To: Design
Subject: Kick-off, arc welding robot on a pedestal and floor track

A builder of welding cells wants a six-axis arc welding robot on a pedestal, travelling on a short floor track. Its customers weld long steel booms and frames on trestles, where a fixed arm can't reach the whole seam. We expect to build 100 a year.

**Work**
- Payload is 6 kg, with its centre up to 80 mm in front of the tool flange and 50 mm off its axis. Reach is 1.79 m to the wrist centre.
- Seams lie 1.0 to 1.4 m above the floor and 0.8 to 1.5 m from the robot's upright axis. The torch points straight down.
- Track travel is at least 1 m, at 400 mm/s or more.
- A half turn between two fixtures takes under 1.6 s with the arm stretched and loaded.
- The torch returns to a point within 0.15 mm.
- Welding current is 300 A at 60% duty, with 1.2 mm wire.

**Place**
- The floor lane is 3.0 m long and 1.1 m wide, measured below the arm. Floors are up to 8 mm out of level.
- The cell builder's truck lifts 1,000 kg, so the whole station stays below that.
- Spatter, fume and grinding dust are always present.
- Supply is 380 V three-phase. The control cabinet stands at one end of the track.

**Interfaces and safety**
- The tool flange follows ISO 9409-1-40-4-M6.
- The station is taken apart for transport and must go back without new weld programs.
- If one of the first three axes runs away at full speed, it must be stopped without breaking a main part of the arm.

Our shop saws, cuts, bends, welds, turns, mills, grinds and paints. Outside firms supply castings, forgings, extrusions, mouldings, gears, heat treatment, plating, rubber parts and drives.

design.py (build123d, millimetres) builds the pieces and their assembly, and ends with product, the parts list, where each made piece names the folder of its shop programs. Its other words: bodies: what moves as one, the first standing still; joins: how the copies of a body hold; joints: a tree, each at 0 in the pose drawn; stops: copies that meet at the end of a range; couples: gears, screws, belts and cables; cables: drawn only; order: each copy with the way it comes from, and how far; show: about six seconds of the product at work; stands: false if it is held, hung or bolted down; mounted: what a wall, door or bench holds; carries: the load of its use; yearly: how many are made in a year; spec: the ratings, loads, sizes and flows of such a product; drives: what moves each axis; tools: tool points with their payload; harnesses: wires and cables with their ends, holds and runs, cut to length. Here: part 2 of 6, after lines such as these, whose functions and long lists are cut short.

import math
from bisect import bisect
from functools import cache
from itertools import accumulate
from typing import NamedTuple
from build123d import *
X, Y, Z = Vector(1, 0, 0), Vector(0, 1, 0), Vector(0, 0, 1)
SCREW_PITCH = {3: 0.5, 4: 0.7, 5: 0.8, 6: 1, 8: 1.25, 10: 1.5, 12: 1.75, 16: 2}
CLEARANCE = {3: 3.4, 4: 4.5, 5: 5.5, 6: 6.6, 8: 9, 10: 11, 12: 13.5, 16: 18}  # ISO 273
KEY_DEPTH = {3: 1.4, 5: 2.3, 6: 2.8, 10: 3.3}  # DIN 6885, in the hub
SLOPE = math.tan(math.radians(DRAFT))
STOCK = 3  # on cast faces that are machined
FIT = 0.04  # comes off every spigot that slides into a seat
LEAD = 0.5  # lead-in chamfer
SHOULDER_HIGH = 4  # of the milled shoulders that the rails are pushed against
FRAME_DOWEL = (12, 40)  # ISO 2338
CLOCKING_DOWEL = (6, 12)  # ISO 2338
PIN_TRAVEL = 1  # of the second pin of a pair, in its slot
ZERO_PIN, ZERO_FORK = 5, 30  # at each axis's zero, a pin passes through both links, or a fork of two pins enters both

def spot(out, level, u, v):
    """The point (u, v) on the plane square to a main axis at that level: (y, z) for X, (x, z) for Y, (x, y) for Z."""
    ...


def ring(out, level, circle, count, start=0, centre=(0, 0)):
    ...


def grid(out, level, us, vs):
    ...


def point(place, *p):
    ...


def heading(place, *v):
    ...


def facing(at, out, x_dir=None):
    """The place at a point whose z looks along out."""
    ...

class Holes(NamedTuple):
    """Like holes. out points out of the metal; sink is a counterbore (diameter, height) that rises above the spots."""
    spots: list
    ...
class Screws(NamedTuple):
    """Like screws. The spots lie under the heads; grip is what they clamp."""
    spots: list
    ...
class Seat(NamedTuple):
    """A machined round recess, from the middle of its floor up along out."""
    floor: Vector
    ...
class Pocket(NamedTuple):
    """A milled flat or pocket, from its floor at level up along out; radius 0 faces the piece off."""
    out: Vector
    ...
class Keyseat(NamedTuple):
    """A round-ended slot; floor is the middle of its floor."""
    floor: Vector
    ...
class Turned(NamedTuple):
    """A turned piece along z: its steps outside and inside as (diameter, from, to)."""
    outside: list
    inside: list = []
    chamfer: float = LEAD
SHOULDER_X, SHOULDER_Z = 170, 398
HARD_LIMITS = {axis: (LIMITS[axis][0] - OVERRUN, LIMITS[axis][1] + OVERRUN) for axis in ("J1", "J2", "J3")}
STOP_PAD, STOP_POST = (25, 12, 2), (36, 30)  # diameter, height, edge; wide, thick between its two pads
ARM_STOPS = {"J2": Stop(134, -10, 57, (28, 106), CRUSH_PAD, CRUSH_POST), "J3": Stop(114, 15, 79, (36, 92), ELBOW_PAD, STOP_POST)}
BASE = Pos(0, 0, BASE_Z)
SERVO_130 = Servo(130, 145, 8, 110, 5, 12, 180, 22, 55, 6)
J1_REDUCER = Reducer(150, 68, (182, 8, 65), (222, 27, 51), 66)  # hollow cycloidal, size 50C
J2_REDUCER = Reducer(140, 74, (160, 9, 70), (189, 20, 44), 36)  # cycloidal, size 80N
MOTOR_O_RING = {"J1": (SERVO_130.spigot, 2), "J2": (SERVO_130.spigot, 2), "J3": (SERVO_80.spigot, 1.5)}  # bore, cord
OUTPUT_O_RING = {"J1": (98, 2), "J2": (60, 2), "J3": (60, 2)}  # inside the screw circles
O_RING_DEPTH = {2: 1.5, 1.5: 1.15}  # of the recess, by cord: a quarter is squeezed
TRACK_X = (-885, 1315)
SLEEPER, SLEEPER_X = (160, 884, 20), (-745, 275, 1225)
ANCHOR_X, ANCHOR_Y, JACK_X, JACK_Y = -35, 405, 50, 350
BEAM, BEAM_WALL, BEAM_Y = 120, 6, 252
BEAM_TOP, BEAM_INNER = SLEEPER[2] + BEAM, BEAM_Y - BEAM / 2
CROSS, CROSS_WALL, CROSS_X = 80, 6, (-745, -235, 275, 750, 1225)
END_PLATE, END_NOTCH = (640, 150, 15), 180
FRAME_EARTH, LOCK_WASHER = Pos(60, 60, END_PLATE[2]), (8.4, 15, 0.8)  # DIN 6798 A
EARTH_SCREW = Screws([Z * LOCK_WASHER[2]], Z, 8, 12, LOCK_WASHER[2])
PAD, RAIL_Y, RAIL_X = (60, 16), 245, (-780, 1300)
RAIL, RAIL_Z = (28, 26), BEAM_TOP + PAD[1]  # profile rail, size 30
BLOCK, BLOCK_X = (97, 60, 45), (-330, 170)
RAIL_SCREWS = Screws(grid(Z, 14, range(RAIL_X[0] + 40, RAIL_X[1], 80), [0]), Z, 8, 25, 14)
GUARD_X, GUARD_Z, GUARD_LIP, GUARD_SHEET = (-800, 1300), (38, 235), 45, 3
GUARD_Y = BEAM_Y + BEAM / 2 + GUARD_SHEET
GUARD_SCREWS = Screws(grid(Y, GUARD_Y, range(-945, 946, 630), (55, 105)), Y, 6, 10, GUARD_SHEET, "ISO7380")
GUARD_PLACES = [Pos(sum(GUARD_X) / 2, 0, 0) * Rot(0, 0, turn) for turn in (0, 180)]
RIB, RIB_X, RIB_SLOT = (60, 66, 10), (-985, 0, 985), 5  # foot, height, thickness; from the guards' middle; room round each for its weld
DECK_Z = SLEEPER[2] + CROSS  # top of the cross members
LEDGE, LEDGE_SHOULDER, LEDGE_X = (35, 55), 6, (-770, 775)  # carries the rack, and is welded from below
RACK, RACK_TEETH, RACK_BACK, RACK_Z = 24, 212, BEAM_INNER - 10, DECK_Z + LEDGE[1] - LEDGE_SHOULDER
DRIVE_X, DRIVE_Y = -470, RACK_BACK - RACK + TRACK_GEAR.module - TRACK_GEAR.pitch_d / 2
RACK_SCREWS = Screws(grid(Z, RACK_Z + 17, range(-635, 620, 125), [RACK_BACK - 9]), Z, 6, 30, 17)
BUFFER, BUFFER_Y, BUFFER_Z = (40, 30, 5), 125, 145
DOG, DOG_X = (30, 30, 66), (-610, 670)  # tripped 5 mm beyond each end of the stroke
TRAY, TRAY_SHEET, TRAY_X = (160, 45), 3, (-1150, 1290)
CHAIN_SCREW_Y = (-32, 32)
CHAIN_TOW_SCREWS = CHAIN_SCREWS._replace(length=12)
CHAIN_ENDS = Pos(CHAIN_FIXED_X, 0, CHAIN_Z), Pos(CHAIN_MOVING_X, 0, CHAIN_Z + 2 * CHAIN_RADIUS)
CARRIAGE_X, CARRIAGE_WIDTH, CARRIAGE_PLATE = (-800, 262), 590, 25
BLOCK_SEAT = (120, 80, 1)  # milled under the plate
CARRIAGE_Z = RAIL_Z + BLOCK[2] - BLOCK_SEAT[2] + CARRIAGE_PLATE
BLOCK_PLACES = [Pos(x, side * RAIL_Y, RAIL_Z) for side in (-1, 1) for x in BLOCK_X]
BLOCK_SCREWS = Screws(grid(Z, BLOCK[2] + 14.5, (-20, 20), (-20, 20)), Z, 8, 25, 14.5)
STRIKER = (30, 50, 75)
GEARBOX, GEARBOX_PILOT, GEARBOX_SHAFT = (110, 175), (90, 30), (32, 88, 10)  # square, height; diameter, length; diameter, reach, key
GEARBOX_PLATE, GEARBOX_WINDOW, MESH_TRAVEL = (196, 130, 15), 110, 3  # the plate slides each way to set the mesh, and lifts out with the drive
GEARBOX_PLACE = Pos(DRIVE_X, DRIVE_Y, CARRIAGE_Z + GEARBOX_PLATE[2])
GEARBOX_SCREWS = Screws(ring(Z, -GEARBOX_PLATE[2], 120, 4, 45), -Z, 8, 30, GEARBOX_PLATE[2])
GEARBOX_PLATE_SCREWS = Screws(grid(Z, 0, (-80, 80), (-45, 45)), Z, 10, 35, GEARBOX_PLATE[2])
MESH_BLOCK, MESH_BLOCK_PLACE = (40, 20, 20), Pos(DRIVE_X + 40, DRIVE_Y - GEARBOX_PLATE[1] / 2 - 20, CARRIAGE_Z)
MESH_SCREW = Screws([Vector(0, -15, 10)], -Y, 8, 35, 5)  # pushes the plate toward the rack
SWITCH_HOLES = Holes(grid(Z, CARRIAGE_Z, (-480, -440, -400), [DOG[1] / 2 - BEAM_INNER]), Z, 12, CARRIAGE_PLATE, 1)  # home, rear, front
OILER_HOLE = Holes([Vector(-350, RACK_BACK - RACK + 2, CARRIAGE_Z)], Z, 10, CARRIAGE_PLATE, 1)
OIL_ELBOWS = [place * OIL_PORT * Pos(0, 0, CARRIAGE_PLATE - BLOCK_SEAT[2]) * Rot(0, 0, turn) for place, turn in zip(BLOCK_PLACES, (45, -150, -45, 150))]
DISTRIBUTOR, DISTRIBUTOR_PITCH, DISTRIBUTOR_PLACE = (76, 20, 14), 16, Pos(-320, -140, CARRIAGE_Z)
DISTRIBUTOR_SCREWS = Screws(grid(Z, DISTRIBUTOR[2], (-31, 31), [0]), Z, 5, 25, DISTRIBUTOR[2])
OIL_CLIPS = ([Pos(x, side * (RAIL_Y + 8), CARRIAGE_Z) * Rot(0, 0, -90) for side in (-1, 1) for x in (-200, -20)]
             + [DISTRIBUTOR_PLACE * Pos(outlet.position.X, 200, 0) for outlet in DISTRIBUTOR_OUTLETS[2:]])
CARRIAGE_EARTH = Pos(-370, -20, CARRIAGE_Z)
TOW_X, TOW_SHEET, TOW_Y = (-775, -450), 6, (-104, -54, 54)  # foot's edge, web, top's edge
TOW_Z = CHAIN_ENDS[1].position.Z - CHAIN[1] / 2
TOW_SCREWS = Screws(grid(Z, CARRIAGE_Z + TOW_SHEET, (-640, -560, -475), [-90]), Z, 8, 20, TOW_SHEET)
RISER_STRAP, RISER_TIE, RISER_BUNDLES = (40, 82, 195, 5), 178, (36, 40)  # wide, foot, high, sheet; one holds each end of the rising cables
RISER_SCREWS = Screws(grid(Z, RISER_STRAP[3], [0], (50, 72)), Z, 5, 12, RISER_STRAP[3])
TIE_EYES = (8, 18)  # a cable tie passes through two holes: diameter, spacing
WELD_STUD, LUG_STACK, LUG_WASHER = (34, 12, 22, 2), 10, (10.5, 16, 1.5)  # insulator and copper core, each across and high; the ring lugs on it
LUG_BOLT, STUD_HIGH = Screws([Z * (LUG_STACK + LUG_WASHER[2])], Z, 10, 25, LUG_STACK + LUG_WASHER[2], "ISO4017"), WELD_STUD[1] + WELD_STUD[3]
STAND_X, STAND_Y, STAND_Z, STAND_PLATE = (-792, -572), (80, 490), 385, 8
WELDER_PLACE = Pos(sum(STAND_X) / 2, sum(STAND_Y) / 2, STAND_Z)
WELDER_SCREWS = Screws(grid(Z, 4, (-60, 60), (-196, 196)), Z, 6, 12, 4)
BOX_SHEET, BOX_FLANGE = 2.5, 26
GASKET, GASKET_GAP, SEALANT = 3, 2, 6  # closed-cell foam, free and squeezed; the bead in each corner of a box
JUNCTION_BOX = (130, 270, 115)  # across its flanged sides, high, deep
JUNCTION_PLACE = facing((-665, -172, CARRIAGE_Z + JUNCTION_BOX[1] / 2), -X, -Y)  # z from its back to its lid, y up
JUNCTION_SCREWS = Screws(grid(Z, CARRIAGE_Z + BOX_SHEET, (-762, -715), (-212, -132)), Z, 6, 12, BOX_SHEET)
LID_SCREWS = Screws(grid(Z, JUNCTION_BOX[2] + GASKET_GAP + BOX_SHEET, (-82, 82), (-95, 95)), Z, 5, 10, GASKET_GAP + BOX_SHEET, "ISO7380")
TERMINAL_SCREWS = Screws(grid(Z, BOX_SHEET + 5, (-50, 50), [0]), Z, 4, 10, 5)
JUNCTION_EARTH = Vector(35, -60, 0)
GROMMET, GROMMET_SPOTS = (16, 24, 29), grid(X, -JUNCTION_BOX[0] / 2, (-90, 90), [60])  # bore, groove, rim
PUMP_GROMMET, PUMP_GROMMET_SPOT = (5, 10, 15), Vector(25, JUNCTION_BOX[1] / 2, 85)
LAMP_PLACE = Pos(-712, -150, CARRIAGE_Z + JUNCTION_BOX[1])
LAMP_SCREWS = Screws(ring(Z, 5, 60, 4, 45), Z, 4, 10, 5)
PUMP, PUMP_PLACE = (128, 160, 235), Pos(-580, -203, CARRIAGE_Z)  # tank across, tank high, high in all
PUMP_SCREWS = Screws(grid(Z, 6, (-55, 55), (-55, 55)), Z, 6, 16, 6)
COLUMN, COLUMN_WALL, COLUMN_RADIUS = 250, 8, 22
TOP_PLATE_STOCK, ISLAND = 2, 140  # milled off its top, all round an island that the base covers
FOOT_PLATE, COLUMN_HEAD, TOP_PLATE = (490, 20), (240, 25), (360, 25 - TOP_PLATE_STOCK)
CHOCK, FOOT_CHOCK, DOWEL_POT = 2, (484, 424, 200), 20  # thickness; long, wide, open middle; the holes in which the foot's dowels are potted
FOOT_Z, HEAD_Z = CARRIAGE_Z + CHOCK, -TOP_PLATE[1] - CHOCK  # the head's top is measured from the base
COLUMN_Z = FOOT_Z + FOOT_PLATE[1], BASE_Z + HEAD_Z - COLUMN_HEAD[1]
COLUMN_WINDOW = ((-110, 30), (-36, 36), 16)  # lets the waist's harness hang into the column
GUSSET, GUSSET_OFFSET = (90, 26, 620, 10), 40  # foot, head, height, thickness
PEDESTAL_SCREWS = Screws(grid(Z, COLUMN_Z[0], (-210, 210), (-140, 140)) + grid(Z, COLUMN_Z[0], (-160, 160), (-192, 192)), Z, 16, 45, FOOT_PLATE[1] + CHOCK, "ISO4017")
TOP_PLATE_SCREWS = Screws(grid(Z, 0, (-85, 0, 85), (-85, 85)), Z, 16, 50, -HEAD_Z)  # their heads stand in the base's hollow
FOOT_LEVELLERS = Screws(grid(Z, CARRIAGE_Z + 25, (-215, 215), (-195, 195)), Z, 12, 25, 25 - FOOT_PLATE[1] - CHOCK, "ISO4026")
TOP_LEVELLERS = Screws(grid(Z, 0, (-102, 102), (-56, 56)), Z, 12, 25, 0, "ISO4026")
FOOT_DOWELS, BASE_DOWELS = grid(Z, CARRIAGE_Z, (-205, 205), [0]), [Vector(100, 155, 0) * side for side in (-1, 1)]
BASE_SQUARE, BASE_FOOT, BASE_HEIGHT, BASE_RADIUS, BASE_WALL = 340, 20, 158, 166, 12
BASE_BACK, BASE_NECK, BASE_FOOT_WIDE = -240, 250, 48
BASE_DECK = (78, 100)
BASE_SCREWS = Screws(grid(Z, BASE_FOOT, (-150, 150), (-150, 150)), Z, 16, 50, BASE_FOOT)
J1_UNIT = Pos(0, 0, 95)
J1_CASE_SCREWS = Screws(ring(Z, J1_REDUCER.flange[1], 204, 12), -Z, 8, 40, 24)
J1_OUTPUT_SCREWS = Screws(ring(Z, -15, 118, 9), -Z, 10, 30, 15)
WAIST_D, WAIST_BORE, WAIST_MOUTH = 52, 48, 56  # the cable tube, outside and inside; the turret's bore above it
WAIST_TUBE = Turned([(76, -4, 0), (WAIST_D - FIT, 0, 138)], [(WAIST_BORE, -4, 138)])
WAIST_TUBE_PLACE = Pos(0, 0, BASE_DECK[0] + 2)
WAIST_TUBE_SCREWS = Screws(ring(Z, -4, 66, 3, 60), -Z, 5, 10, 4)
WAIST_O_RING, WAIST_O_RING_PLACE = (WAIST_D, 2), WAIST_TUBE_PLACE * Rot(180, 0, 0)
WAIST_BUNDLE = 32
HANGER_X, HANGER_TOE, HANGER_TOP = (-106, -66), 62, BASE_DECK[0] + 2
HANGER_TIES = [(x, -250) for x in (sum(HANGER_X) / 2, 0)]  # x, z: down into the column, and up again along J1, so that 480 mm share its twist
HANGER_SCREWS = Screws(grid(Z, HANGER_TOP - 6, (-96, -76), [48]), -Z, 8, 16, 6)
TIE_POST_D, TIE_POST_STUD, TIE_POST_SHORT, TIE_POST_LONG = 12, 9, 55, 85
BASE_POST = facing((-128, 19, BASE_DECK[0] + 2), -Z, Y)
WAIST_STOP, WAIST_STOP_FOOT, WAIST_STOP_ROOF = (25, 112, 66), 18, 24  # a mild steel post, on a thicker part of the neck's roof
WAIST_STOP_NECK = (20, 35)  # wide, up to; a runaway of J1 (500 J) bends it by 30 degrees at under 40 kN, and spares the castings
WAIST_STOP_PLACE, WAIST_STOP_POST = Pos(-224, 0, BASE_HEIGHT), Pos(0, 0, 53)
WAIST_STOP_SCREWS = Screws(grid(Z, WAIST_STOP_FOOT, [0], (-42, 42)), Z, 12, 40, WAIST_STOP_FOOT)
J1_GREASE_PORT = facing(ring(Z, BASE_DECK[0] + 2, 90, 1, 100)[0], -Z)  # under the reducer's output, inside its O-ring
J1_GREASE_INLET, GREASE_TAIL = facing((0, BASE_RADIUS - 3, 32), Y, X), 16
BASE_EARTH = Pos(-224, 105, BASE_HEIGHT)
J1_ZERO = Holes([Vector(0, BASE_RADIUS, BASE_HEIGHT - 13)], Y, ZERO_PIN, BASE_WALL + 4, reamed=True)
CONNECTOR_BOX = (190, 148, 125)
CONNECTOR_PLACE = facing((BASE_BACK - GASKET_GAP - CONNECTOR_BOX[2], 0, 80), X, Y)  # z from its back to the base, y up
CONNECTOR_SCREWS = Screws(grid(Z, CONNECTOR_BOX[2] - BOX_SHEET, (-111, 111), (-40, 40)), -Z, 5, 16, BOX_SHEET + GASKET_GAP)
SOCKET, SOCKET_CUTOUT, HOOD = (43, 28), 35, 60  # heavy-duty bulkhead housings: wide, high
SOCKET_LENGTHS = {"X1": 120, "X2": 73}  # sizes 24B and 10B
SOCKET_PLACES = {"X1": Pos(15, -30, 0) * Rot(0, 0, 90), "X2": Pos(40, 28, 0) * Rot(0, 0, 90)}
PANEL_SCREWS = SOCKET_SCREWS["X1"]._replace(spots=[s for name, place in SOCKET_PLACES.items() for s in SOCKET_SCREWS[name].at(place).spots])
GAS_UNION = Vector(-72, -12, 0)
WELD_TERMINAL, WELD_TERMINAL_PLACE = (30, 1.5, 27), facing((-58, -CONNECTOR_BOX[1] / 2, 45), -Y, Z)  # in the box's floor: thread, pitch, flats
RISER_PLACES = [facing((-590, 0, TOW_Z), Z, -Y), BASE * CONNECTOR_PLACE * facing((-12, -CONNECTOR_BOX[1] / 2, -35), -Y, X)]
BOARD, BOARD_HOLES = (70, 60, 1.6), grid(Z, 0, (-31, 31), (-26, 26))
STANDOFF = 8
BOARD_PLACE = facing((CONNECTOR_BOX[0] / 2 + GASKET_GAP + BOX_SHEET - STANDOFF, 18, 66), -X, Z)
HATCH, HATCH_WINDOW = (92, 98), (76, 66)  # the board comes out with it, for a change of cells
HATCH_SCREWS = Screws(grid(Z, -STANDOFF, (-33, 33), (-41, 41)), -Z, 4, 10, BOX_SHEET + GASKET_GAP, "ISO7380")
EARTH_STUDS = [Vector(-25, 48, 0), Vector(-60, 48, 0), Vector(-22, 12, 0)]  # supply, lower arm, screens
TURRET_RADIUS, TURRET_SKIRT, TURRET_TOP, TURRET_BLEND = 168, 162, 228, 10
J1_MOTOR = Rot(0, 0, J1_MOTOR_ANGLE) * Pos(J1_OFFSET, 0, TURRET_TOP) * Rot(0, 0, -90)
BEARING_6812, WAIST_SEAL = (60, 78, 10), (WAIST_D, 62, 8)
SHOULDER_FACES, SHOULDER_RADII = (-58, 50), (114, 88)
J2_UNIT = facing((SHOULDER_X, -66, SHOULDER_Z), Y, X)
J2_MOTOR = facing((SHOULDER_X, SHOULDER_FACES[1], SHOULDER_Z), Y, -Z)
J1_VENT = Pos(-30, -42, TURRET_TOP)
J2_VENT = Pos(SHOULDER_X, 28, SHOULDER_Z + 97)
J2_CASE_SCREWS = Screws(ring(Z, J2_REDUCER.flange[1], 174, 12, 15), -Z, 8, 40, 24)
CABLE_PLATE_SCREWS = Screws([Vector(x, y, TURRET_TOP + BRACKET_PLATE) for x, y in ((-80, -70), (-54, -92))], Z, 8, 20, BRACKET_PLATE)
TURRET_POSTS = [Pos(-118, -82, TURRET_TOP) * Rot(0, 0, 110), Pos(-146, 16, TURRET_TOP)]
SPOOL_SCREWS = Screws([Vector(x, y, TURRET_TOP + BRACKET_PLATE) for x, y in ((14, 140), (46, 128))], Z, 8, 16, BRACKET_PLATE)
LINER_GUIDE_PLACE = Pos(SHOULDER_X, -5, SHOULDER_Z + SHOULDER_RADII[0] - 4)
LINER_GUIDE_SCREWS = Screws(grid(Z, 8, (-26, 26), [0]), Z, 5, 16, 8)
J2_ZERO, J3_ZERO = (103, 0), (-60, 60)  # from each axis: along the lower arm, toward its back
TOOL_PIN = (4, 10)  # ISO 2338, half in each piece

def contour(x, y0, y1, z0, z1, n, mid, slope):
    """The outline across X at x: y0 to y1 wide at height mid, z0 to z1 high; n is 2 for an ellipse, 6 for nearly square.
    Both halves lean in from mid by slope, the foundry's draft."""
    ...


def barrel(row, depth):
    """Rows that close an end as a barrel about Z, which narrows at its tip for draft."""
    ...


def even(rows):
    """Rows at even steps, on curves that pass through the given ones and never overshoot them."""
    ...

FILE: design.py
def sculpt(rows, mid=0, start=0, end=0, at=Plane.XY):
    """A smooth solid along X through rows (x, y0, y1, z0, z1, fullness), drafted both ways from the parting at z = mid.
    start, end: the radius of a barrel that closes that end; 0 cuts it square."""
    rows = [(*r, mid) for r in rows]
    rows = even((barrel(rows[0], start) if start else rows[:1]) + rows[1:-1] + (barrel(rows[-1], -end)[::-1] if end else rows[-1:]))
    near = [(rows[max(k - 1, 0)], rows[min(k + 1, len(rows) - 1)]) for k in range(len(rows))]
    steep = [min(math.hypot(1, max(abs(b[1] - a[1]), abs(b[2] - a[2])) / (b[0] - a[0])), 4) for a, b in near]
    return Solid.make_loft([at * contour(*r, SLOPE * s) for r, s in zip(rows, steep)])


# ---------------------------------------------------------------- features, each added to the part that is being built
def block(xs, ys, zs, mode=Mode.ADD):
    with Locations((sum(xs) / 2, sum(ys) / 2, sum(zs) / 2)):
        Box(xs[1] - xs[0], ys[1] - ys[0], zs[1] - zs[0], mode=mode)


def disc(d, start, end, mode=Mode.ADD):
    with Locations((0, 0, (start + end) / 2)):
        Cylinder(d / 2, end - start, mode=mode)


def boss(at, out, d, length, mode=Mode.ADD):
    with Locations(facing(at, out)):
        disc(d, 0, length, mode)


def across(size, middle=0):
    return middle - size / 2, middle + size / 2


def rounded(corners):
    """A face through corners (x, y) or (x, y, radius)."""
    face = Face(Wire.make_polygon([c[:2] for c in corners]))
    for x, y, *radius in corners:
        if radius and radius[0]:
            face = face.fillet_2d(radius[0], [face.vertices().sort_by_distance((x, y, 0))[0]])
    return face if face.normal_at().Z > 0 else -face


def oblong(us, vs, radius=0):
    return rounded([(us[0], vs[0], radius), (us[1], vs[0], radius), (us[1], vs[1], radius), (us[0], vs[1], radius)])


def teardrop(a, b):
    """The face inside a band round two circles (x, y, radius)."""
    ca, cb = Vector(a[:2]), Vector(b[:2])
    way = (cb - ca).normalized()
    left, right = (way.rotate(Axis.Z, side * math.degrees(math.acos((a[2] - b[2]) / (cb - ca).length))) for side in (1, -1))
    return Face(Wire([Edge.make_three_point_arc(ca + left * a[2], ca - way * a[2], ca + right * a[2]), Edge.make_line(ca + right * a[2], cb + right * b[2]),
                      Edge.make_three_point_arc(cb + right * b[2], cb + way * b[2], cb + left * b[2]), Edge.make_line(cb + left * b[2], ca + left * a[2])]))


def bend_radius(sheet):
    return sheet if sheet <= 3 else 1.5 * sheet


def folded(line, sheet):
    """The section of a sheet that is folded square along this middle line."""
    line = [Vector(p) for p in line]
    ways = [(b - a).normalized() for a, b in zip(line, line[1:])]
    sides = {1: [], -1: []}
    for p, before, after in zip(line, ways[:1] + ways, ways + ways[-1:]):
        turn = round(before.cross(after).Z)
        for side, corners in sides.items():
            q = p + Z.cross(before + after) * side * sheet / (2 if turn else 4)
            corners.append((q.X, q.Y, abs(turn) * (bend_radius(sheet) + sheet * (turn != side))))
    return rounded(sides[-1] + sides[1][::-1])


def plate(face, start, end, mode=Mode.ADD):
    extrude(Pos(0, 0, start) * face, end - start, dir=Z, mode=mode)


def bar(face, start, end, mode=Mode.ADD):
    """A section drawn in (y, z), run along x."""
    extrude(Plane.YZ.offset(start) * face, end - start, dir=X, mode=mode)


def spun(outline):
    """The solid that an outline of (radius, z) or (radius, z, fillet) sweeps about z."""
    return Solid.revolve(Plane.XZ * rounded(outline), 360, Axis.Z)


def lathe_line(steps, edge, inside=False):
    """The (radius, z) corners of turned steps, with a chamfer on each edge that stands out."""
    sign, line = -1 if inside else 1, []
    for k, (d, start, end) in enumerate(steps):
        first = edge and (k == 0 or sign * (d - steps[k - 1][0]) > 2 * edge)
        last = edge and (k == len(steps) - 1 or sign * (d - steps[k + 1][0]) > 2 * edge)
        line += [(d / 2 - sign * edge, start), (d / 2, start + edge)] if first else [(d / 2, start)]
        line += [(d / 2, end - edge), (d / 2 - sign * edge, end)] if last else [(d / 2, end)]
    return line


def turn(piece, place=Location()):
    outside = lathe_line(piece.outside, piece.chamfer)
    inside = lathe_line(piece.inside, piece.chamfer, True) or [(0, outside[0][1]), (0, outside[-1][1])]
    revolve(place * (Plane.XZ * rounded(outside + inside[::-1])), Axis(place))


def tap_drill(holes):
    return round(holes.d - holes.pitch + 0.01, 1)


def cutters(feature):
    """The solids that a machined feature takes away."""
    if isinstance(feature, Pocket):
        plane = Plane.YZ if feature.out.X else Plane.XZ if feature.out.Y else Plane.XY
        floor = Pos(spot(feature.out, feature.level, 0, 0)) * (plane * oblong(feature.us, feature.vs, feature.radius))
        return [Solid.extrude(floor, feature.out * feature.height)]
    if isinstance(feature, Keyseat):
        ends = [(x, 0, feature.width / 2) for x in across(feature.length - feature.width)]
        return [Solid.extrude(facing(feature.floor, feature.out, feature.along) * teardrop(*ends), feature.out * feature.height)]
    r = feature.d / 2
    if isinstance(feature, Seat):
        top, lead = feature.height, feature.lead
        mouth = [(r, top - lead), (r + lead, top)] if lead else [(r, top)]
        return [facing(feature.floor, feature.out) * spun([(0, 0), (r, 0), *mouth, (0, top)])]
    if feature.sink:
        line = [(0, feature.sink[1]), (feature.sink[0] / 2, feature.sink[1]), (feature.sink[0] / 2, 0), (r, 0)]
    elif feature.countersink:
        line = [(0, 0), (feature.countersink / 2, 0), (r, r - feature.countersink / 2)]
    else:
        line = [(0, 0), (r, 0)]
    line.append((r, -feature.depth))
    if feature.blind and feature.pitch:
        core, deep = tap_drill(feature) / 2, feature.depth + 2 * feature.pitch
        line += [(core, -feature.depth), (core, -deep), (0, -deep - 0.6 * core)]
    else:
        line.append((0, -feature.depth - 0.6 * r * feature.blind))
    tool = spun(line)
    return [facing(s, feature.out) * tool for s in feature.spots]


def machine(*features):
    add([solid for feature in features for solid in cutters(feature)], mode=Mode.SUBTRACT)


def seat(place, d, floor, mouth, lead=LEAD):
    """A seat on the z axis of a place."""
    return Seat(point(place, 0, 0, floor), heading(place, 0, 0, mouth - floor), d, abs(mouth - floor), lead)


def o_ring_seat(place, bore, cord, on_spigot=True):
    """The recess for an O-ring in a face that looks along z. With no spigot to sit on, the ring lies against the wall."""
    return seat(place, round(bore + (2.7 if on_spigot else 2) * cord, 1), -O_RING_DEPTH[cord], 0, 0)


def grease_ports(places, depth, sunk):
    """Drilled through to a grease room, and tapped M10 x 1."""
    spots, out = [p.position for p in places], heading(places[0], Z)
    return Holes(spots, out, 9, depth), Holes(spots, out, 10, 10, 1, True, (18, sunk))


def set_hole(screw, hub, bore):
    """The radial thread for a set screw in a hub."""
    return Holes([Vector(0, hub / 2, screw.spots[0].Z)], Y, screw.size, (hub - bore) / 2 + screw.size / 6, SCREW_PITCH[screw.size])


def post_holes(places, sunk=0, through=0):
    return Holes([p.position for p in places], heading(places[0], Z), 6, through or TIE_POST_STUD + 2, 1, not through, (18, sunk) if sunk else ())


def dowel_holes(spots, out, depth, slip=False):
    """Reamed: tight in the lower piece, a slip fit in the upper."""
    return Holes(spots, out, FRAME_DOWEL[0] + 0.03 * slip, depth, reamed=True)


def zero_hole(at, out, depth, blind=False):
    return Holes([Vector(at)], out, ZERO_PIN, depth, blind=blind, reamed=True)


def pin_holes(spots, out, slip=False, through=0):
    return Holes(spots, out, TOOL_PIN[0] + 0.02 * slip, through or TOOL_PIN[1] / 2 + 1, blind=not through, reamed=True)


def hole_and_slot(pair):
    """For two pins: the hole places the piece, and the slot, along their line, clocks it."""
    first, second = pair.spots
    return pair._replace(spots=[first]), Keyseat(second - pair.out * pair.depth, pair.out, pair.d, pair.d + PIN_TRAVEL, pair.depth, (second - first).normalized(), True)


def clocking_slot(mouth, out, depth, radial):
    """For the dowel beside a spigot: the spigot places the piece, and the slot clocks it."""
    return Keyseat(mouth - out * depth, out, CLOCKING_DOWEL[0] + FIT / 2, CLOCKING_DOWEL[0] + PIN_TRAVEL, depth, radial, True)


def tie_eyes(face, sheet, *middles, angle=0):
    return Holes([eye for middle in middles for eye in ring(Y, face, TIE_EYES[1], 2, angle, middle)], Y, TIE_EYES[0], sheet)


def weld_stud(place):
    """A welding terminal on a bought unit: the lugs lie on z = 0, and leave toward x."""
    insulator, _, core, proud = WELD_STUD
    turn(Turned([(insulator, -STUD_HIGH, -proud), (core, -proud, 0)], chamfer=0), place)


def pad_places(post, thick):
    return [post * facing((0, side * thick / 2, 0), side * Y) for side in (-1, 1)]


def pad_thread(post, thick):
    """Through a stop's post, for a pad on each side."""
    return Holes([point(post, 0, thick / 2 + 0.5, 0)], heading(post, Y), 10, thick + 1, SCREW_PITCH[10])


def stop_lugs(axis, hub):
    """The two lugs on a hub's rim that the lower arm's pads meet. At the axis's zero, the lower arm lies along the hub's z."""
    stop = ARM_STOPS[axis]
    (thick, long), (pad, high, _) = stop.lug, stop.pad
    near, top = stop.post[1] / 2 + high - (stop.face - pad) * math.tan(math.radians(1)), stop.radius + pad / 2 + 0.5
    for side, limit in zip((-1, 1), HARD_LIMITS[axis]):
        corners = [(0, long - 12, 0), (-14, pad + 18, 0), (0, pad + 12, 10), (0, 0, 3), (thick, 0, 10), (thick + 12, long, 0)]  # from the tip of the face; the root is rounded where it is pulled
        outline = rounded([(side * (near + back), top - down, radius) for back, down, radius in corners])
        for depth in (stop.face, -3):
            extrude(hub * Rot(0, limit + stop.angle, 0) * (Plane.XZ * outline), depth, taper=1)


def keyway(shaft, key, zs):
    """DIN 6885, toward +x."""
    block((0, shaft / 2 + KEY_DEPTH[key]), across(key), zs, Mode.SUBTRACT)


def flank(gear, radius):
    """Half the angle of an involute tooth at a radius, in degrees."""
    base = gear.pitch_d / 2 * math.cos(math.radians(20))
    roll, pitch = math.acos(min(base / radius, 1)), math.radians(20)
    return math.degrees(math.pi / 2 / gear.teeth - gear.backlash / gear.pitch_d + math.tan(pitch) - pitch - math.tan(roll) + roll)


def polar(radius, angle, z=0):
    return Vector(radius, 0, z).rotate(Axis.Z, angle)


def gear_face(gear):
    """The outline of a spur gear, with a tooth on +x."""
    tip, root = gear.tip_d / 2, gear.pitch_d / 2 - 1.25 * gear.module
    low = max(root, gear.pitch_d / 2 * math.cos(math.radians(20)))
    radii, step, edges = (low, 0.6 * low + 0.4 * tip, tip), 360 / gear.teeth, []
    for k in range(gear.teeth):
        a, foot = k * step, flank(gear, low)
        for side in (-1, 1):
            edges.append(Edge.make_three_point_arc(*(polar(r, a + side * flank(gear, r)) for r in radii)))
            if low > root:
                edges.append(Edge.make_line(polar(root, a + side * foot), polar(low, a + side * foot)))
        edges.append(Edge.make_three_point_arc(*(polar(tip, a + side * flank(gear, tip)) for side in (-1, 0, 1))))
        edges.append(Edge.make_three_point_arc(polar(root, a + foot), polar(root, a + step / 2), polar(root, a + step - foot)))
    return Face(Wire(edges))


# ---------------------------------------------------------------- track, made pieces
JACK_SCREWS = Screws(grid(Z, 45, [JACK_X], (-JACK_Y, JACK_Y)), Z, 16, 45, 45 - SLEEPER[2], "ISO4017")
ANCHOR_HOLES = Holes(grid(Z, SLEEPER[2], [ANCHOR_X], (-ANCHOR_Y, ANCHOR_Y)), Z, 20, SLEEPER[2])
SLEEPER_CUTS = [JACK_SCREWS.tapped(SLEEPER[2])]


def make_sleeper():
    with BuildPart() as sleeper:
        with BuildSketch():
            RectangleRounded(SLEEPER[0], SLEEPER[1], 25)
        extrude(amount=SLEEPER[2])
        machine(ANCHOR_HOLES, *SLEEPER_CUTS)
    return sleeper.part


def make_foot_rib():
    foot, height, thick = RIB
    with BuildPart() as rib:
        plate(rounded([(0, 0), (foot, 0), (foot, 10), (12, height), (0, height)]), *across(thick))
    return rib.part


BEAM_LENGTH = TRACK_X[1] - TRACK_X[0]
BEAM_PLACE = Pos(sum(TRACK_X) / 2, BEAM_Y, SLEEPER[2] + BEAM / 2)
BEAM_CUTS = [GUARD_SCREWS.at(BEAM_PLACE.inverse() * GUARD_PLACES[0]).tapped(BEAM_WALL)]


def square_tube(size, wall, radius, length):
    with BuildPart() as tube:
        with BuildSketch(Plane.YZ):
            RectangleRounded(size, size, radius)
            RectangleRounded(size - 2 * wall, size - 2 * wall, radius - wall, mode=Mode.SUBTRACT)
        extrude(amount=length / 2, both=True)
    return tube.part


def make_beam():
    with BuildPart() as beam:
        add(square_tube(BEAM, BEAM_WALL, 2 * BEAM_WALL, BEAM_LENGTH))
        machine(*BEAM_CUTS)
    return beam.part


CROSS_CUTS = [Holes(grid(Z, CROSS / 2, CHAIN_SCREW_Y, [0]), Z, 6, CROSS_WALL, 1)]  # they also vent the tube for welding


def make_cross_member():
    with BuildPart() as member:
        add(square_tube(CROSS, CROSS_WALL, 2 * CROSS_WALL, 2 * BEAM_INNER))
        machine(*CROSS_CUTS)
    return member.part


END_PLATE_CUTS = [Holes(grid(Z, END_PLATE[2], (-BUFFER_Y, BUFFER_Y), [BUFFER_Z]), Z, 10, END_PLATE[2], 1.5), EARTH_SCREW.at(FRAME_EARTH).tapped(END_PLATE[2])]


def make_end_plate():
    half, top, notch = END_PLATE[0] / 2, SLEEPER[2] + END_PLATE[1], END_NOTCH / 2
    side = [(half, SLEEPER[2], 4), (half, top, 8), (notch, top, 8), (notch, DECK_Z - 2, 8)]
    with BuildPart() as end:
        plate(rounded(side + [(-x, y, r) for x, y, r in side[::-1]]), 0, END_PLATE[2])
        machine(*END_PLATE_CUTS)
    return end.part


def shouldered_seat(xs, ys, level, high=SHOULDER_HIGH):
    """Milled along a bar, and open except toward +y."""
    return Pocket(Z, level, (xs[0] - 15, xs[1] + 15), (ys[0] - 15, ys[1]), high, 12)


PAD_CUTS = [shouldered_seat(RAIL_X, (-PAD[0] / 2, RAIL[0] / 2), 0), RAIL_SCREWS.tapped(PAD[1])]


def make_rail_pad():
    with BuildPart() as pad:
        block(RAIL_X, across(PAD[0]), (-PAD[1], SHOULDER_HIGH))
        machine(*PAD_CUTS)
    return pad.part


LEDGE_CUTS = [shouldered_seat(LEDGE_X, (BEAM_INNER - LEDGE[0], RACK_BACK), RACK_Z, LEDGE_SHOULDER), RACK_SCREWS.tapped()]


def make_rack_ledge():
    with BuildPart() as ledge:
        block(LEDGE_X, (BEAM_INNER - LEDGE[0], BEAM_INNER), (DECK_Z, DECK_Z + LEDGE[1]))
        machine(*LEDGE_CUTS)
    return ledge.part


def make_switch_dog():
    with BuildPart() as dog:
        block(across(DOG[0]), across(DOG[1]), (0, DOG[2]))
    return dog.part


def make_guard():
    half, web, lip = (GUARD_X[1] - GUARD_X[0]) / 2, GUARD_Y - GUARD_SHEET / 2, GUARD_Z[1] - GUARD_SHEET / 2
    with BuildPart() as guard:
        bar(folded([(web, GUARD_Z[0]), (web, lip), (GUARD_Y - GUARD_LIP, lip)], GUARD_SHEET), -half, half)
        for x in RIB_X:
            extrude(Plane.XZ * oblong(across(RIB[2] + 2 * RIB_SLOT, x), (0, SLEEPER[2] + RIB[1] + RIB_SLOT), 4), -GUARD_Y, mode=Mode.SUBTRACT)
        machine(GUARD_SCREWS.clearance())
    return guard.part


def make_chain_tray():
    wall, floor, rim = (TRAY[0] - TRAY_SHEET) / 2, DECK_Z + TRAY_SHEET / 2, DECK_Z + TRAY[1]
    with BuildPart() as tray:
        bar(folded([(-wall, rim), (-wall, floor), (wall, floor), (wall, rim)], TRAY_SHEET), *TRAY_X)
        machine(Holes(grid(Z, DECK_Z + TRAY_SHEET, CROSS_X[-1:], CHAIN_SCREW_Y), Z, CLEARANCE[6], TRAY_SHEET))
    return tray.part


# ---------------------------------------------------------------- carriage and pedestal, made pieces
CARRIAGE_CUTS = [*(Pocket(-Z, RAIL_Z + BLOCK[2], across(BLOCK_SEAT[0], p.position.X), across(BLOCK_SEAT[1], p.position.Y), BLOCK_SEAT[2], 12) for p in BLOCK_PLACES),
                 BLOCK_SCREWS.at(*BLOCK_PLACES).clearance(CARRIAGE_PLATE - BLOCK_SEAT[2] - BLOCK_SCREWS.grip),
                 Holes([p.position for p in OIL_ELBOWS], Z, 6, CARRIAGE_PLATE - BLOCK_SEAT[2], 1), post_holes(OIL_CLIPS), DISTRIBUTOR_SCREWS.at(DISTRIBUTOR_PLACE).tapped(),
                 PEDESTAL_SCREWS.tapped(CARRIAGE_PLATE), dowel_holes(FOOT_DOWELS, Z, CARRIAGE_PLATE), EARTH_SCREW.at(CARRIAGE_EARTH).tapped(),
                 PUMP_SCREWS.at(PUMP_PLACE).tapped(), SWITCH_HOLES, OILER_HOLE, GEARBOX_PLATE_SCREWS.at(GEARBOX_PLACE).tapped(CARRIAGE_PLATE),
                 JUNCTION_SCREWS.tapped(CARRIAGE_PLATE), TOW_SCREWS.tapped(CARRIAGE_PLATE)]


def make_carriage_plate():
    with BuildPart() as carriage:
        with BuildSketch(Plane.XY.offset(CARRIAGE_Z - CARRIAGE_PLATE)):
            add(oblong(CARRIAGE_X, across(CARRIAGE_WIDTH), 10))
            with Locations((DRIVE_X, DRIVE_Y)):
                RectangleRounded(GEARBOX_WINDOW, GEARBOX_WINDOW, 12, mode=Mode.SUBTRACT)
        extrude(amount=CARRIAGE_PLATE)
        machine(*CARRIAGE_CUTS)
    return carriage.part


GEARBOX_PLATE_CUTS = [GEARBOX_SCREWS.clearance()]


def make_gearbox_plate():
    long, wide, thick = GEARBOX_PLATE
    with BuildPart() as carrier:
        with BuildSketch():
            RectangleRounded(long, wide, 10)
            Circle(GEARBOX_PILOT[0] / 2 + 0.25, mode=Mode.SUBTRACT)
            with Locations(*GEARBOX_PLATE_SCREWS.spots):
                SlotCenterToCenter(2 * MESH_TRAVEL, CLEARANCE[10], 90, mode=Mode.SUBTRACT)
        extrude(amount=-thick)
        machine(*GEARBOX_PLATE_CUTS)
    return carrier.part


MESH_BLOCK_CUTS = [MESH_SCREW.tapped(MESH_BLOCK[1])]


def make_mesh_block():
    with BuildPart() as jack:
        block(across(MESH_BLOCK[0]), across(MESH_BLOCK[1]), (0, MESH_BLOCK[2]))
        machine(*MESH_BLOCK_CUTS)
    return jack.part


def make_striker():
    with BuildPart() as striker:
        block(across(STRIKER[0]), across(STRIKER[1]), (-STRIKER[2], 0))
    return striker.part


TOW_CUTS = [CHAIN_TOW_SCREWS.at(CHAIN_ENDS[1]).tapped(TOW_SHEET), RISER_SCREWS.at(RISER_PLACES[0]).tapped(TOW_SHEET)]


def make_tow_bracket():
    foot, web, top = CARRIAGE_Z + TOW_SHEET / 2, TOW_Y[1] - TOW_SHEET / 2, TOW_Z - TOW_SHEET / 2
    with BuildPart() as bracket:
        bar(folded([(TOW_Y[0], foot), (web, foot), (web, top), (TOW_Y[2], top)], TOW_SHEET), *TOW_X)
        machine(TOW_SCREWS.clearance(), *TOW_CUTS)
    return bracket.part


def make_riser_strap():
    wide, foot, high, t = RISER_STRAP
    with BuildPart() as strap:
        bar(folded([(foot, t / 2), (t / 2, t / 2), (t / 2, high)], t), *across(wide))
        fillet(strap.edges().filter_by(Axis.Y).group_by(Axis.Z)[-1], 8)
        machine(RISER_SCREWS.clearance(), tie_eyes(t, t, (0, RISER_TIE)))
    return strap.part


def make_stand_leg():
    top = STAND_Z - STAND_PLATE
    with BuildPart() as leg:
        plate(rounded([(STAND_Y[0], CARRIAGE_Z), (GUARD_Y - GUARD_LIP - 25, CARRIAGE_Z), (STAND_Y[1] - 20, top - 20, 10), (STAND_Y[1] - 20, top), (STAND_Y[0], top)]), 0, STAND_PLATE)
    return leg.part


STAND_CUTS = [WELDER_SCREWS.at(WELDER_PLACE).tapped(STAND_PLATE)]


def make_stand_deck():
    with BuildPart() as deck:
        plate(oblong(STAND_X, STAND_Y, 8), STAND_Z - STAND_PLATE, STAND_Z)
        machine(*STAND_CUTS)
    return deck.part


def folded_box(wide, high, deep):
    """An open sheet box on its back, with a flange outward on each side wall."""
    t, corner = BOX_SHEET, BOX_SHEET + bend_radius(BOX_SHEET)
    x, y, relief = wide / 2, high / 2, corner + 1
    with BuildPart() as box:
        block(across(wide - 2 * corner), across(high - 2 * corner), (0, t))
        for s in (-1, 1):
            side = folded([(s * (x - relief), t / 2), (s * (x - t / 2), t / 2), (s * (x - t / 2), deep - t / 2), (s * (x + BOX_FLANGE), deep - t / 2)], t)
            extrude(Plane.XZ * side, y - t - 0.5, both=True)
            bar(folded([(s * (y - relief), t / 2), (s * (y - t / 2), t / 2), (s * (y - t / 2), deep)], t), -x, x)
        with GridLocations(wide, high, 2, 2):
            Box(2 * relief, 2 * relief, 2 * relief, mode=Mode.SUBTRACT)
    return box.part


def gasket(outside, inside, level, screws):
    """A foam frame on the face at that level, drawn at its free thickness."""
    with BuildPart() as frame:
        with BuildSketch(Plane.XY.offset(level + (GASKET_GAP - GASKET) / 2)):
            RectangleRounded(*outside, 4)
            RectangleRounded(*inside, 3, mode=Mode.SUBTRACT)
            with Locations(*[(s.X, s.Y) for s in screws.spots]):
                Circle(CLEARANCE[screws.size] / 2, mode=Mode.SUBTRACT)
        extrude(amount=GASKET)
    return frame.part


def box_gasket(box, screws):
    wide, high, deep = box
    return gasket((wide + 2 * BOX_FLANGE, high), (wide - 18, high - 18), deep, screws)


def make_lid_gasket():
    return box_gasket(JUNCTION_BOX, LID_SCREWS)


def make_base_gasket():
    return box_gasket(CONNECTOR_BOX, CONNECTOR_SCREWS)


def make_hatch_gasket():
    return gasket(HATCH, HATCH_WINDOW, BOX_SHEET - STANDOFF, HATCH_SCREWS)


def make_sealant(box):
    """Closes the seam and the relief in one corner of a folded box, from inside."""
    with BuildPart() as bead:
        plate(rounded([(0, 0), (-SEALANT, 0), (0, -SEALANT)]), SEALANT, box[2] - BOX_SHEET)
        with BuildPart() as foot:
            block((-SEALANT, 0), (-SEALANT, 0), (0, SEALANT))
            fillet(foot.edges().group_by(Axis.Z)[0].sort_by_distance((0, 0, 0))[:2], bend_radius(BOX_SHEET))
    return bead.part


def box_corners(place, box):
    x, y = box[0] / 2 - BOX_SHEET, box[1] / 2 - BOX_SHEET
    return [place * Pos(u, v, BOX_SHEET) * Rot(0, 0, 90 * k) for k, (u, v) in enumerate(((x, y), (-x, y), (-x, -y), (x, -y)))]


IN_JUNCTION = JUNCTION_PLACE.inverse()
JUNCTION_CUTS = [screws.clinched(BOX_SHEET) for screws in (LAMP_SCREWS.at(IN_JUNCTION * LAMP_PLACE), LID_SCREWS, TERMINAL_SCREWS)] + [Holes([JUNCTION_EARTH], -Z, 5, BOX_SHEET)]

def make_junction_box():
    with BuildPart() as box:
        add(folded_box(*JUNCTION_BOX))
        machine(Holes(GROMMET_SPOTS, -X, GROMMET[1], BOX_SHEET), Holes([(IN_JUNCTION * LAMP_PLACE).position], Y, 24, BOX_SHEET))
        machine(Holes([PUMP_GROMMET_SPOT], Y, PUMP_GROMMET[1], BOX_SHEET))
        machine(JUNCTION_SCREWS.at(IN_JUNCTION).clearance(), *JUNCTION_CUTS)
    return box.part


def make_junction_lid():
    wide, high, deep = JUNCTION_BOX
    with BuildPart() as lid:
        plate(oblong(across(wide + 2 * BOX_FLANGE), across(high - 1), 4), deep + GASKET_GAP, deep + GASKET_GAP + BOX_SHEET)
        machine(LID_SCREWS.clearance())
    return lid.part


FOOT_PLATE_CUTS = [FOOT_LEVELLERS.tapped(FOOT_PLATE[1])]


def make_foot_plate():
    with BuildPart() as foot:
        with BuildSketch(Plane.XY.offset(FOOT_Z)):
            RectangleRounded(FOOT_PLATE[0], FOOT_PLATE[0], 15)
            Circle(60, mode=Mode.SUBTRACT)
            with Locations(*[(p.position.X, p.position.Y) for p in OIL_ELBOWS[1::2]]):
                Circle(12, mode=Mode.SUBTRACT)
            with Locations(*[(s.X, s.Y) for s in FOOT_DOWELS]):
                Circle(DOWEL_POT / 2, mode=Mode.SUBTRACT)
        extrude(amount=FOOT_PLATE[1])
        machine(PEDESTAL_SCREWS.clearance(), *FOOT_PLATE_CUTS)
    return foot.part


def levelling_holes(screws):
    return Holes(screws.spots, Z, screws.size, screws.length)


def make_foot_chock():
    """It sticks to the foot; carriage and dowels are waxed, so that the pedestal lifts off and goes back to its place."""
    long, wide, middle = FOOT_CHOCK
    with BuildPart() as chock:
        with BuildSketch(Plane.XY.offset(CARRIAGE_Z)):
            RectangleRounded(long, wide, 12)
            RectangleRounded(middle, middle, 12, mode=Mode.SUBTRACT)
        extrude(amount=CHOCK)
        for dowel in FOOT_DOWELS:
            boss(dowel, Z, DOWEL_POT, FRAME_DOWEL[1] / 2)
            boss(dowel, Z, FRAME_DOWEL[0], FRAME_DOWEL[1] / 2, Mode.SUBTRACT)
        machine(PEDESTAL_SCREWS.clearance(), levelling_holes(FOOT_LEVELLERS))
    return chock.part


def make_column():
    return square_tube(COLUMN, COLUMN_WALL, COLUMN_RADIUS, COLUMN_Z[1] - COLUMN_Z[0])


def make_gusset():
    foot, head, height, thick = GUSSET
    with BuildPart() as gusset:
        plate(rounded([(10, 0), (foot, 0), (foot, 20), (head, height, 18), (0, height), (0, 10)]), *across(thick))
    return gusset.part


COLUMN_HEAD_CUTS = [TOP_PLATE_SCREWS.tapped(COLUMN_HEAD[1])]


def windowed_square(size, radius, top, thick):
    plate(oblong(across(size), across(size), radius) - oblong(*COLUMN_WINDOW), top - thick, top)


def make_column_head():
    with BuildPart() as head:
        windowed_square(COLUMN_HEAD[0], COLUMN_RADIUS - 5, HEAD_Z, COLUMN_HEAD[1])
        machine(*COLUMN_HEAD_CUTS)
    return head.part


def make_top_chock():
    with BuildPart() as chock:
        windowed_square(COLUMN_HEAD[0], COLUMN_RADIUS - 5, HEAD_Z + CHOCK, CHOCK)
        machine(TOP_PLATE_SCREWS.clearance(), levelling_holes(TOP_LEVELLERS))
    return chock.part


TOP_PLATE_VENTS = Holes(grid(Z, TOP_PLATE_STOCK, (-55, 55), (-55, 55)), Z, 8, TOP_PLATE[1] + TOP_PLATE_STOCK)  # the epoxy is fed through them; they also bolt the plate to the mill
TOP_PLATE_CUTS = [BASE_SCREWS.tapped(TOP_PLATE[1]), dowel_holes(BASE_DOWELS, Z, TOP_PLATE[1]),
                  TOP_PLATE_SCREWS.clearance()._replace(depth=TOP_PLATE[1]), TOP_LEVELLERS.tapped(TOP_PLATE[1])]


def make_top_plate():
    with BuildPart() as top:
        windowed_square(TOP_PLATE[0], 12, 0, TOP_PLATE[1])
        plate(oblong(across(ISLAND), across(ISLAND)) - oblong(*COLUMN_WINDOW), 0, TOP_PLATE_STOCK)
        machine(TOP_PLATE_VENTS, *TOP_PLATE_CUTS)
    return top.part


# ---------------------------------------------------------------- base
BASE_BOLTS = Holes(ring(Z, BASE_DECK[1], 256, 4, 45), Z, 8, BASE_DECK[1] - BASE_DECK[0])  # they bolt the casting to the mill, and are then plugged
BASE_CUTS = [
    Pocket(-Z, 0, (BASE_BACK - 8, 175), across(350), STOCK),
    o_ring_seat(WAIST_O_RING_PLACE, *WAIST_O_RING), o_ring_seat(J1_UNIT, *OUTPUT_O_RING["J1"], False),
    seat(WAIST_TUBE_PLACE, 78, 0, -2, 0), J1_OUTPUT_SCREWS.at(J1_UNIT).clearance(2), WAIST_TUBE_SCREWS.at(WAIST_TUBE_PLACE).tapped(), post_holes([BASE_POST], 2),
    Pocket(-Z, HANGER_TOP, (HANGER_X[0] - 6, HANGER_X[1] + 6), (WAIST_BUNDLE / 2 - 2, HANGER_TOE + 6), 2, 12), HANGER_SCREWS.tapped(),
    Pocket(Z, BASE_HEIGHT, (BASE_BACK - 8, 170), across(340), STOCK),
    seat(J1_UNIT, J1_REDUCER.output, 0, 5), seat(J1_UNIT, WAIST_D, -18, -O_RING_DEPTH[2]), BASE_SCREWS.clearance(3),
    Holes(grid(Z, BASE_FOOT + 2, (-130, 130), (-150, 150)), Z, 10, BASE_FOOT + 2, 1.5), WAIST_STOP_SCREWS.at(WAIST_STOP_PLACE).tapped(WAIST_STOP_ROOF),
    *hole_and_slot(dowel_holes(BASE_DOWELS, -Z, BASE_FOOT + 2, True)), Holes([J1_GREASE_PORT.position], -Z, 6, J1_UNIT.position.Z - J1_GREASE_PORT.position.Z + 5, 1, sink=(13, 2)),
    Holes([J1_GREASE_INLET.position], Y, 10, BASE_WALL, 1, sink=(18, 4)), EARTH_SCREW.at(BASE_EARTH).tapped(), J1_ZERO,
    Pocket(-X, BASE_BACK, across(BASE_NECK + 10), (-5, BASE_HEIGHT + 5), 2 * STOCK), CONNECTOR_SCREWS.at(CONNECTOR_PLACE).tapped()]


def base_skin():
    high, foot = BASE_HEIGHT + 2 * STOCK, BASE_SQUARE / 2
    with BuildPart() as skin:
        with BuildSketch(Plane.XY.offset(-STOCK)):
            Circle(BASE_RADIUS)
        extrude(amount=high, taper=1)
        extrude(Pos(0, 0, -STOCK) * oblong((BASE_BACK - 5.5, 0), across(BASE_NECK), 5), high, taper=1)
        for side in (-1, 1):
            extrude(Pos(0, side * (foot - BASE_FOOT_WIDE / 2), -STOCK) * oblong(across(BASE_SQUARE), across(BASE_FOOT_WIDE), 16), BASE_FOOT + 2 + STOCK, taper=2)
        well = BASE_RADIUS - BASE_WALL - 2
        add(spun([(0, BASE_DECK[1]), (well - 2.5, BASE_DECK[1], 8), (well, high - STOCK), (0, high - STOCK)]), mode=Mode.SUBTRACT)
    return skin.part


def base_room():
    """The cored room under the deck and in the neck, with its prints."""
    inner = BASE_RADIUS - BASE_WALL
    with BuildPart() as room:
        bar(oblong(across(BASE_NECK - 58), (BASE_WALL, BASE_HEIGHT - 14), 10), BASE_BACK - 40, -100)
        disc(2 * BASE_RADIUS - 6, 0, BASE_HEIGHT, Mode.SUBTRACT)
        bar(oblong(across(WAIST_STOP[1] + 8), (BASE_HEIGHT - WAIST_STOP_ROOF, BASE_HEIGHT), 6), BASE_BACK - 40, -100, Mode.SUBTRACT)
        bar(oblong(across(140), (BASE_WALL, BASE_DECK[0] - 10), 10), BASE_BACK, -100)
        add(spun([(0, -40), (inner - 2, -40), (inner, -STOCK), (inner - 3, BASE_DECK[0], 8), (0, BASE_DECK[0])]))
    return room.part


def make_base():
    with BuildPart() as base:
        add(base_skin())
        add(base_room(), mode=Mode.SUBTRACT)
        machine(BASE_BOLTS, *BASE_CUTS)
    return base.part


WAIST_STOP_CUTS = [WAIST_STOP_SCREWS.clearance(), pad_thread(WAIST_STOP_POST, STOP_POST[1])]


def make_waist_stop():
    (thick, long, high), (neck, throat), head = WAIST_STOP, WAIST_STOP_NECK, STOP_POST[1]
    side = [(long / 2, 0, 0), (long / 2, WAIST_STOP_FOOT, 3), (neck / 2, WAIST_STOP_FOOT, 8), (neck / 2, throat, 6), (head / 2, throat + (head - neck) / 2, 0), (head / 2, high, 0)]
    with BuildPart() as stop:
        bar(rounded(side + [(-y, z, r) for y, z, r in side[::-1]]), *across(thick))
        machine(*WAIST_STOP_CUTS)
    return stop.part


def make_harness_hanger():
    (x0, x1), t, web, knee = HANGER_X, HANGER_SCREWS.grip, WAIST_BUNDLE / 2, HANGER_TOP - 40
    low, high = across(x1 - x0, HANGER_TIES[1][1])
    tip = (x1 - x0) / 2
    with BuildPart() as hanger:
        bar(folded([(HANGER_TOE, HANGER_TOP - t / 2), (web + t / 2, HANGER_TOP - t / 2), (web + t / 2, knee)], t), x0, x1)
        arm = rounded([(x0, knee), (x0, low, 8), (tip, low, 8), (tip, high, 8), (x1, high, 15), (x1, knee)])
        extrude(Plane.XZ.offset(-web) * arm, t, dir=Y)
        machine(HANGER_SCREWS.clearance(), tie_eyes(web + t, t, *HANGER_TIES))
    return hanger.part


def make_waist_tube():
    with BuildPart() as tube:
        turn(WAIST_TUBE)
        machine(WAIST_TUBE_SCREWS.clearance())
    return tube.part


CONNECTOR_CUTS = [*(screws.clinched(BOX_SHEET) for screws in (PANEL_SCREWS, HATCH_SCREWS.at(BOARD_PLACE), RISER_SCREWS.at((BASE * CONNECTOR_PLACE).inverse() * RISER_PLACES[1]))),
                  Holes(EARTH_STUDS, -Z, 5, BOX_SHEET)]
STANDOFF_HOLES = Holes([s - Z * STANDOFF for s in BOARD_HOLES], -Z, 4.2, BOX_SHEET)


def terminal_section(play=0):
    """Two flats keep the welding terminal from turning in the box while its bolts are tightened."""
    thread, _, flats = WELD_TERMINAL
    with BuildSketch() as face:
        Circle((thread + play) / 2)
        Rectangle(2 * thread, flats + play, mode=Mode.INTERSECT)
    return face.sketch


def make_connector_box():
    with BuildPart() as box:
        add(folded_box(*CONNECTOR_BOX))
        for name, place in SOCKET_PLACES.items():
            plate(place * oblong(across(SOCKET_CUTOUT), across(SOCKET_LENGTHS[name] - 13), 2), 0, BOX_SHEET, Mode.SUBTRACT)
        extrude(BOARD_PLACE * oblong(*map(across, HATCH_WINDOW), 3), STANDOFF, dir=X, mode=Mode.SUBTRACT)
        extrude(WELD_TERMINAL_PLACE * terminal_section(0.5), -BOX_SHEET, mode=Mode.SUBTRACT)
        machine(Holes([GAS_UNION], -Z, 16.5, BOX_SHEET), CONNECTOR_SCREWS.clearance(), *CONNECTOR_CUTS)
    return box.part


def make_battery_hatch():
    with BuildPart() as hatch:
        with BuildSketch(Plane.XY.offset(-STANDOFF)):
            RectangleRounded(*HATCH, 6)
        extrude(amount=BOX_SHEET)
        machine(HATCH_SCREWS.clearance(), STANDOFF_HOLES)
    return hatch.part


def make_battery_board():
    with BuildPart() as board:
        with BuildSketch():
            Rectangle(BOARD[0], BOARD[1])
            with Locations(*BOARD_HOLES):
                Circle(1.6, mode=Mode.SUBTRACT)
        extrude(amount=BOARD[2])
    return board.part


# ---------------------------------------------------------------- turret
TURRET_SEAT = J1_UNIT.position.Z + J1_REDUCER.flange[2]
GEAR_ROOM_TOP = 96  # above the J1 reducer's output face
J1_MOTOR_SCREWS = SERVO_130.screws(25).at(J1_MOTOR)
TURRET_CUTS = [
    Pocket(-Z, TURRET_SEAT, across(250), across(250), STOCK),
    seat(J1_UNIT, J1_REDUCER.pilot[0], J1_REDUCER.pilot[2] + 1, J1_REDUCER.flange[2], 1), seat(J1_UNIT, 154, GEAR_ROOM_TOP, J1_REDUCER.pilot[2] + 1, 0),
    seat(J1_UNIT, BEARING_6812[1] + FIT / 2, GEAR_ROOM_TOP + 11, GEAR_ROOM_TOP),  # H7: the bearing's outer ring slides in, up to the shoulder
    seat(J1_UNIT, WAIST_SEAL[1], GEAR_ROOM_TOP + 22, GEAR_ROOM_TOP + 12),
    seat(J1_UNIT, 72, GEAR_ROOM_TOP + 12, GEAR_ROOM_TOP + 11, 0), J1_CASE_SCREWS.at(J1_UNIT).tapped(), seat(J1_UNIT, WAIST_MOUTH, 142, GEAR_ROOM_TOP + 22, 0),
    seat(J1_MOTOR, 167, 0, 8, 0), o_ring_seat(J1_MOTOR, *MOTOR_O_RING["J1"]), seat(J1_MOTOR, SERVO_130.spigot, -6, -O_RING_DEPTH[2]), seat(J1_MOTOR, 48, -57, -6, 0),
    J1_MOTOR_SCREWS._replace(spots=J1_MOTOR_SCREWS.spots[:2]).tapped(18), J1_MOTOR_SCREWS._replace(spots=J1_MOTOR_SCREWS.spots[2:]).tapped(),
    Pocket(Z, TURRET_TOP, (-165, 36), (-180, -146), 8, 12), Pocket(Z, TURRET_TOP, (-175, -34), (-170, -50), 8, 12), Pocket(Z, TURRET_TOP, (-14, 68), (102, 182), 8, 12),
    CABLE_PLATE_SCREWS.tapped(), SPOOL_SCREWS.tapped(15), post_holes(TURRET_POSTS, 6, 15),
    Pocket(Z, LINER_GUIDE_PLACE.position.Z, (SHOULDER_X - 45, SHOULDER_X + 45), (-65, 25), 8), LINER_GUIDE_SCREWS.at(LINER_GUIDE_PLACE).tapped(),
    Seat(Vector(SHOULDER_X, SHOULDER_FACES[0], SHOULDER_Z), -Y, 236, STOCK + 1),
    seat(J2_UNIT, J2_REDUCER.flange[0] + 3, J2_REDUCER.flange[2], 8), seat(J2_UNIT, J2_REDUCER.pilot[0], J2_REDUCER.length + 3, J2_REDUCER.flange[2], 1), J2_CASE_SCREWS.at(J2_UNIT).tapped(),
    seat(J2_MOTOR, 180, 0, STOCK + 3, 0), o_ring_seat(J2_MOTOR, *MOTOR_O_RING["J2"]), seat(J2_MOTOR, SERVO_130.spigot, -40, -O_RING_DEPTH[2]),
    SERVO_130.screws(25).at(J2_MOTOR).tapped(), *grease_ports([J1_VENT], 37, 6), *grease_ports([J2_VENT], 43, 14),
    zero_hole((0, TURRET_RADIUS, J1_ZERO.spots[0].Z + ZERO_FORK), Y, 12), zero_hole((SHOULDER_X - J2_ZERO[1], SHOULDER_FACES[0], SHOULDER_Z + J2_ZERO[0]), -Y, 10, True)]
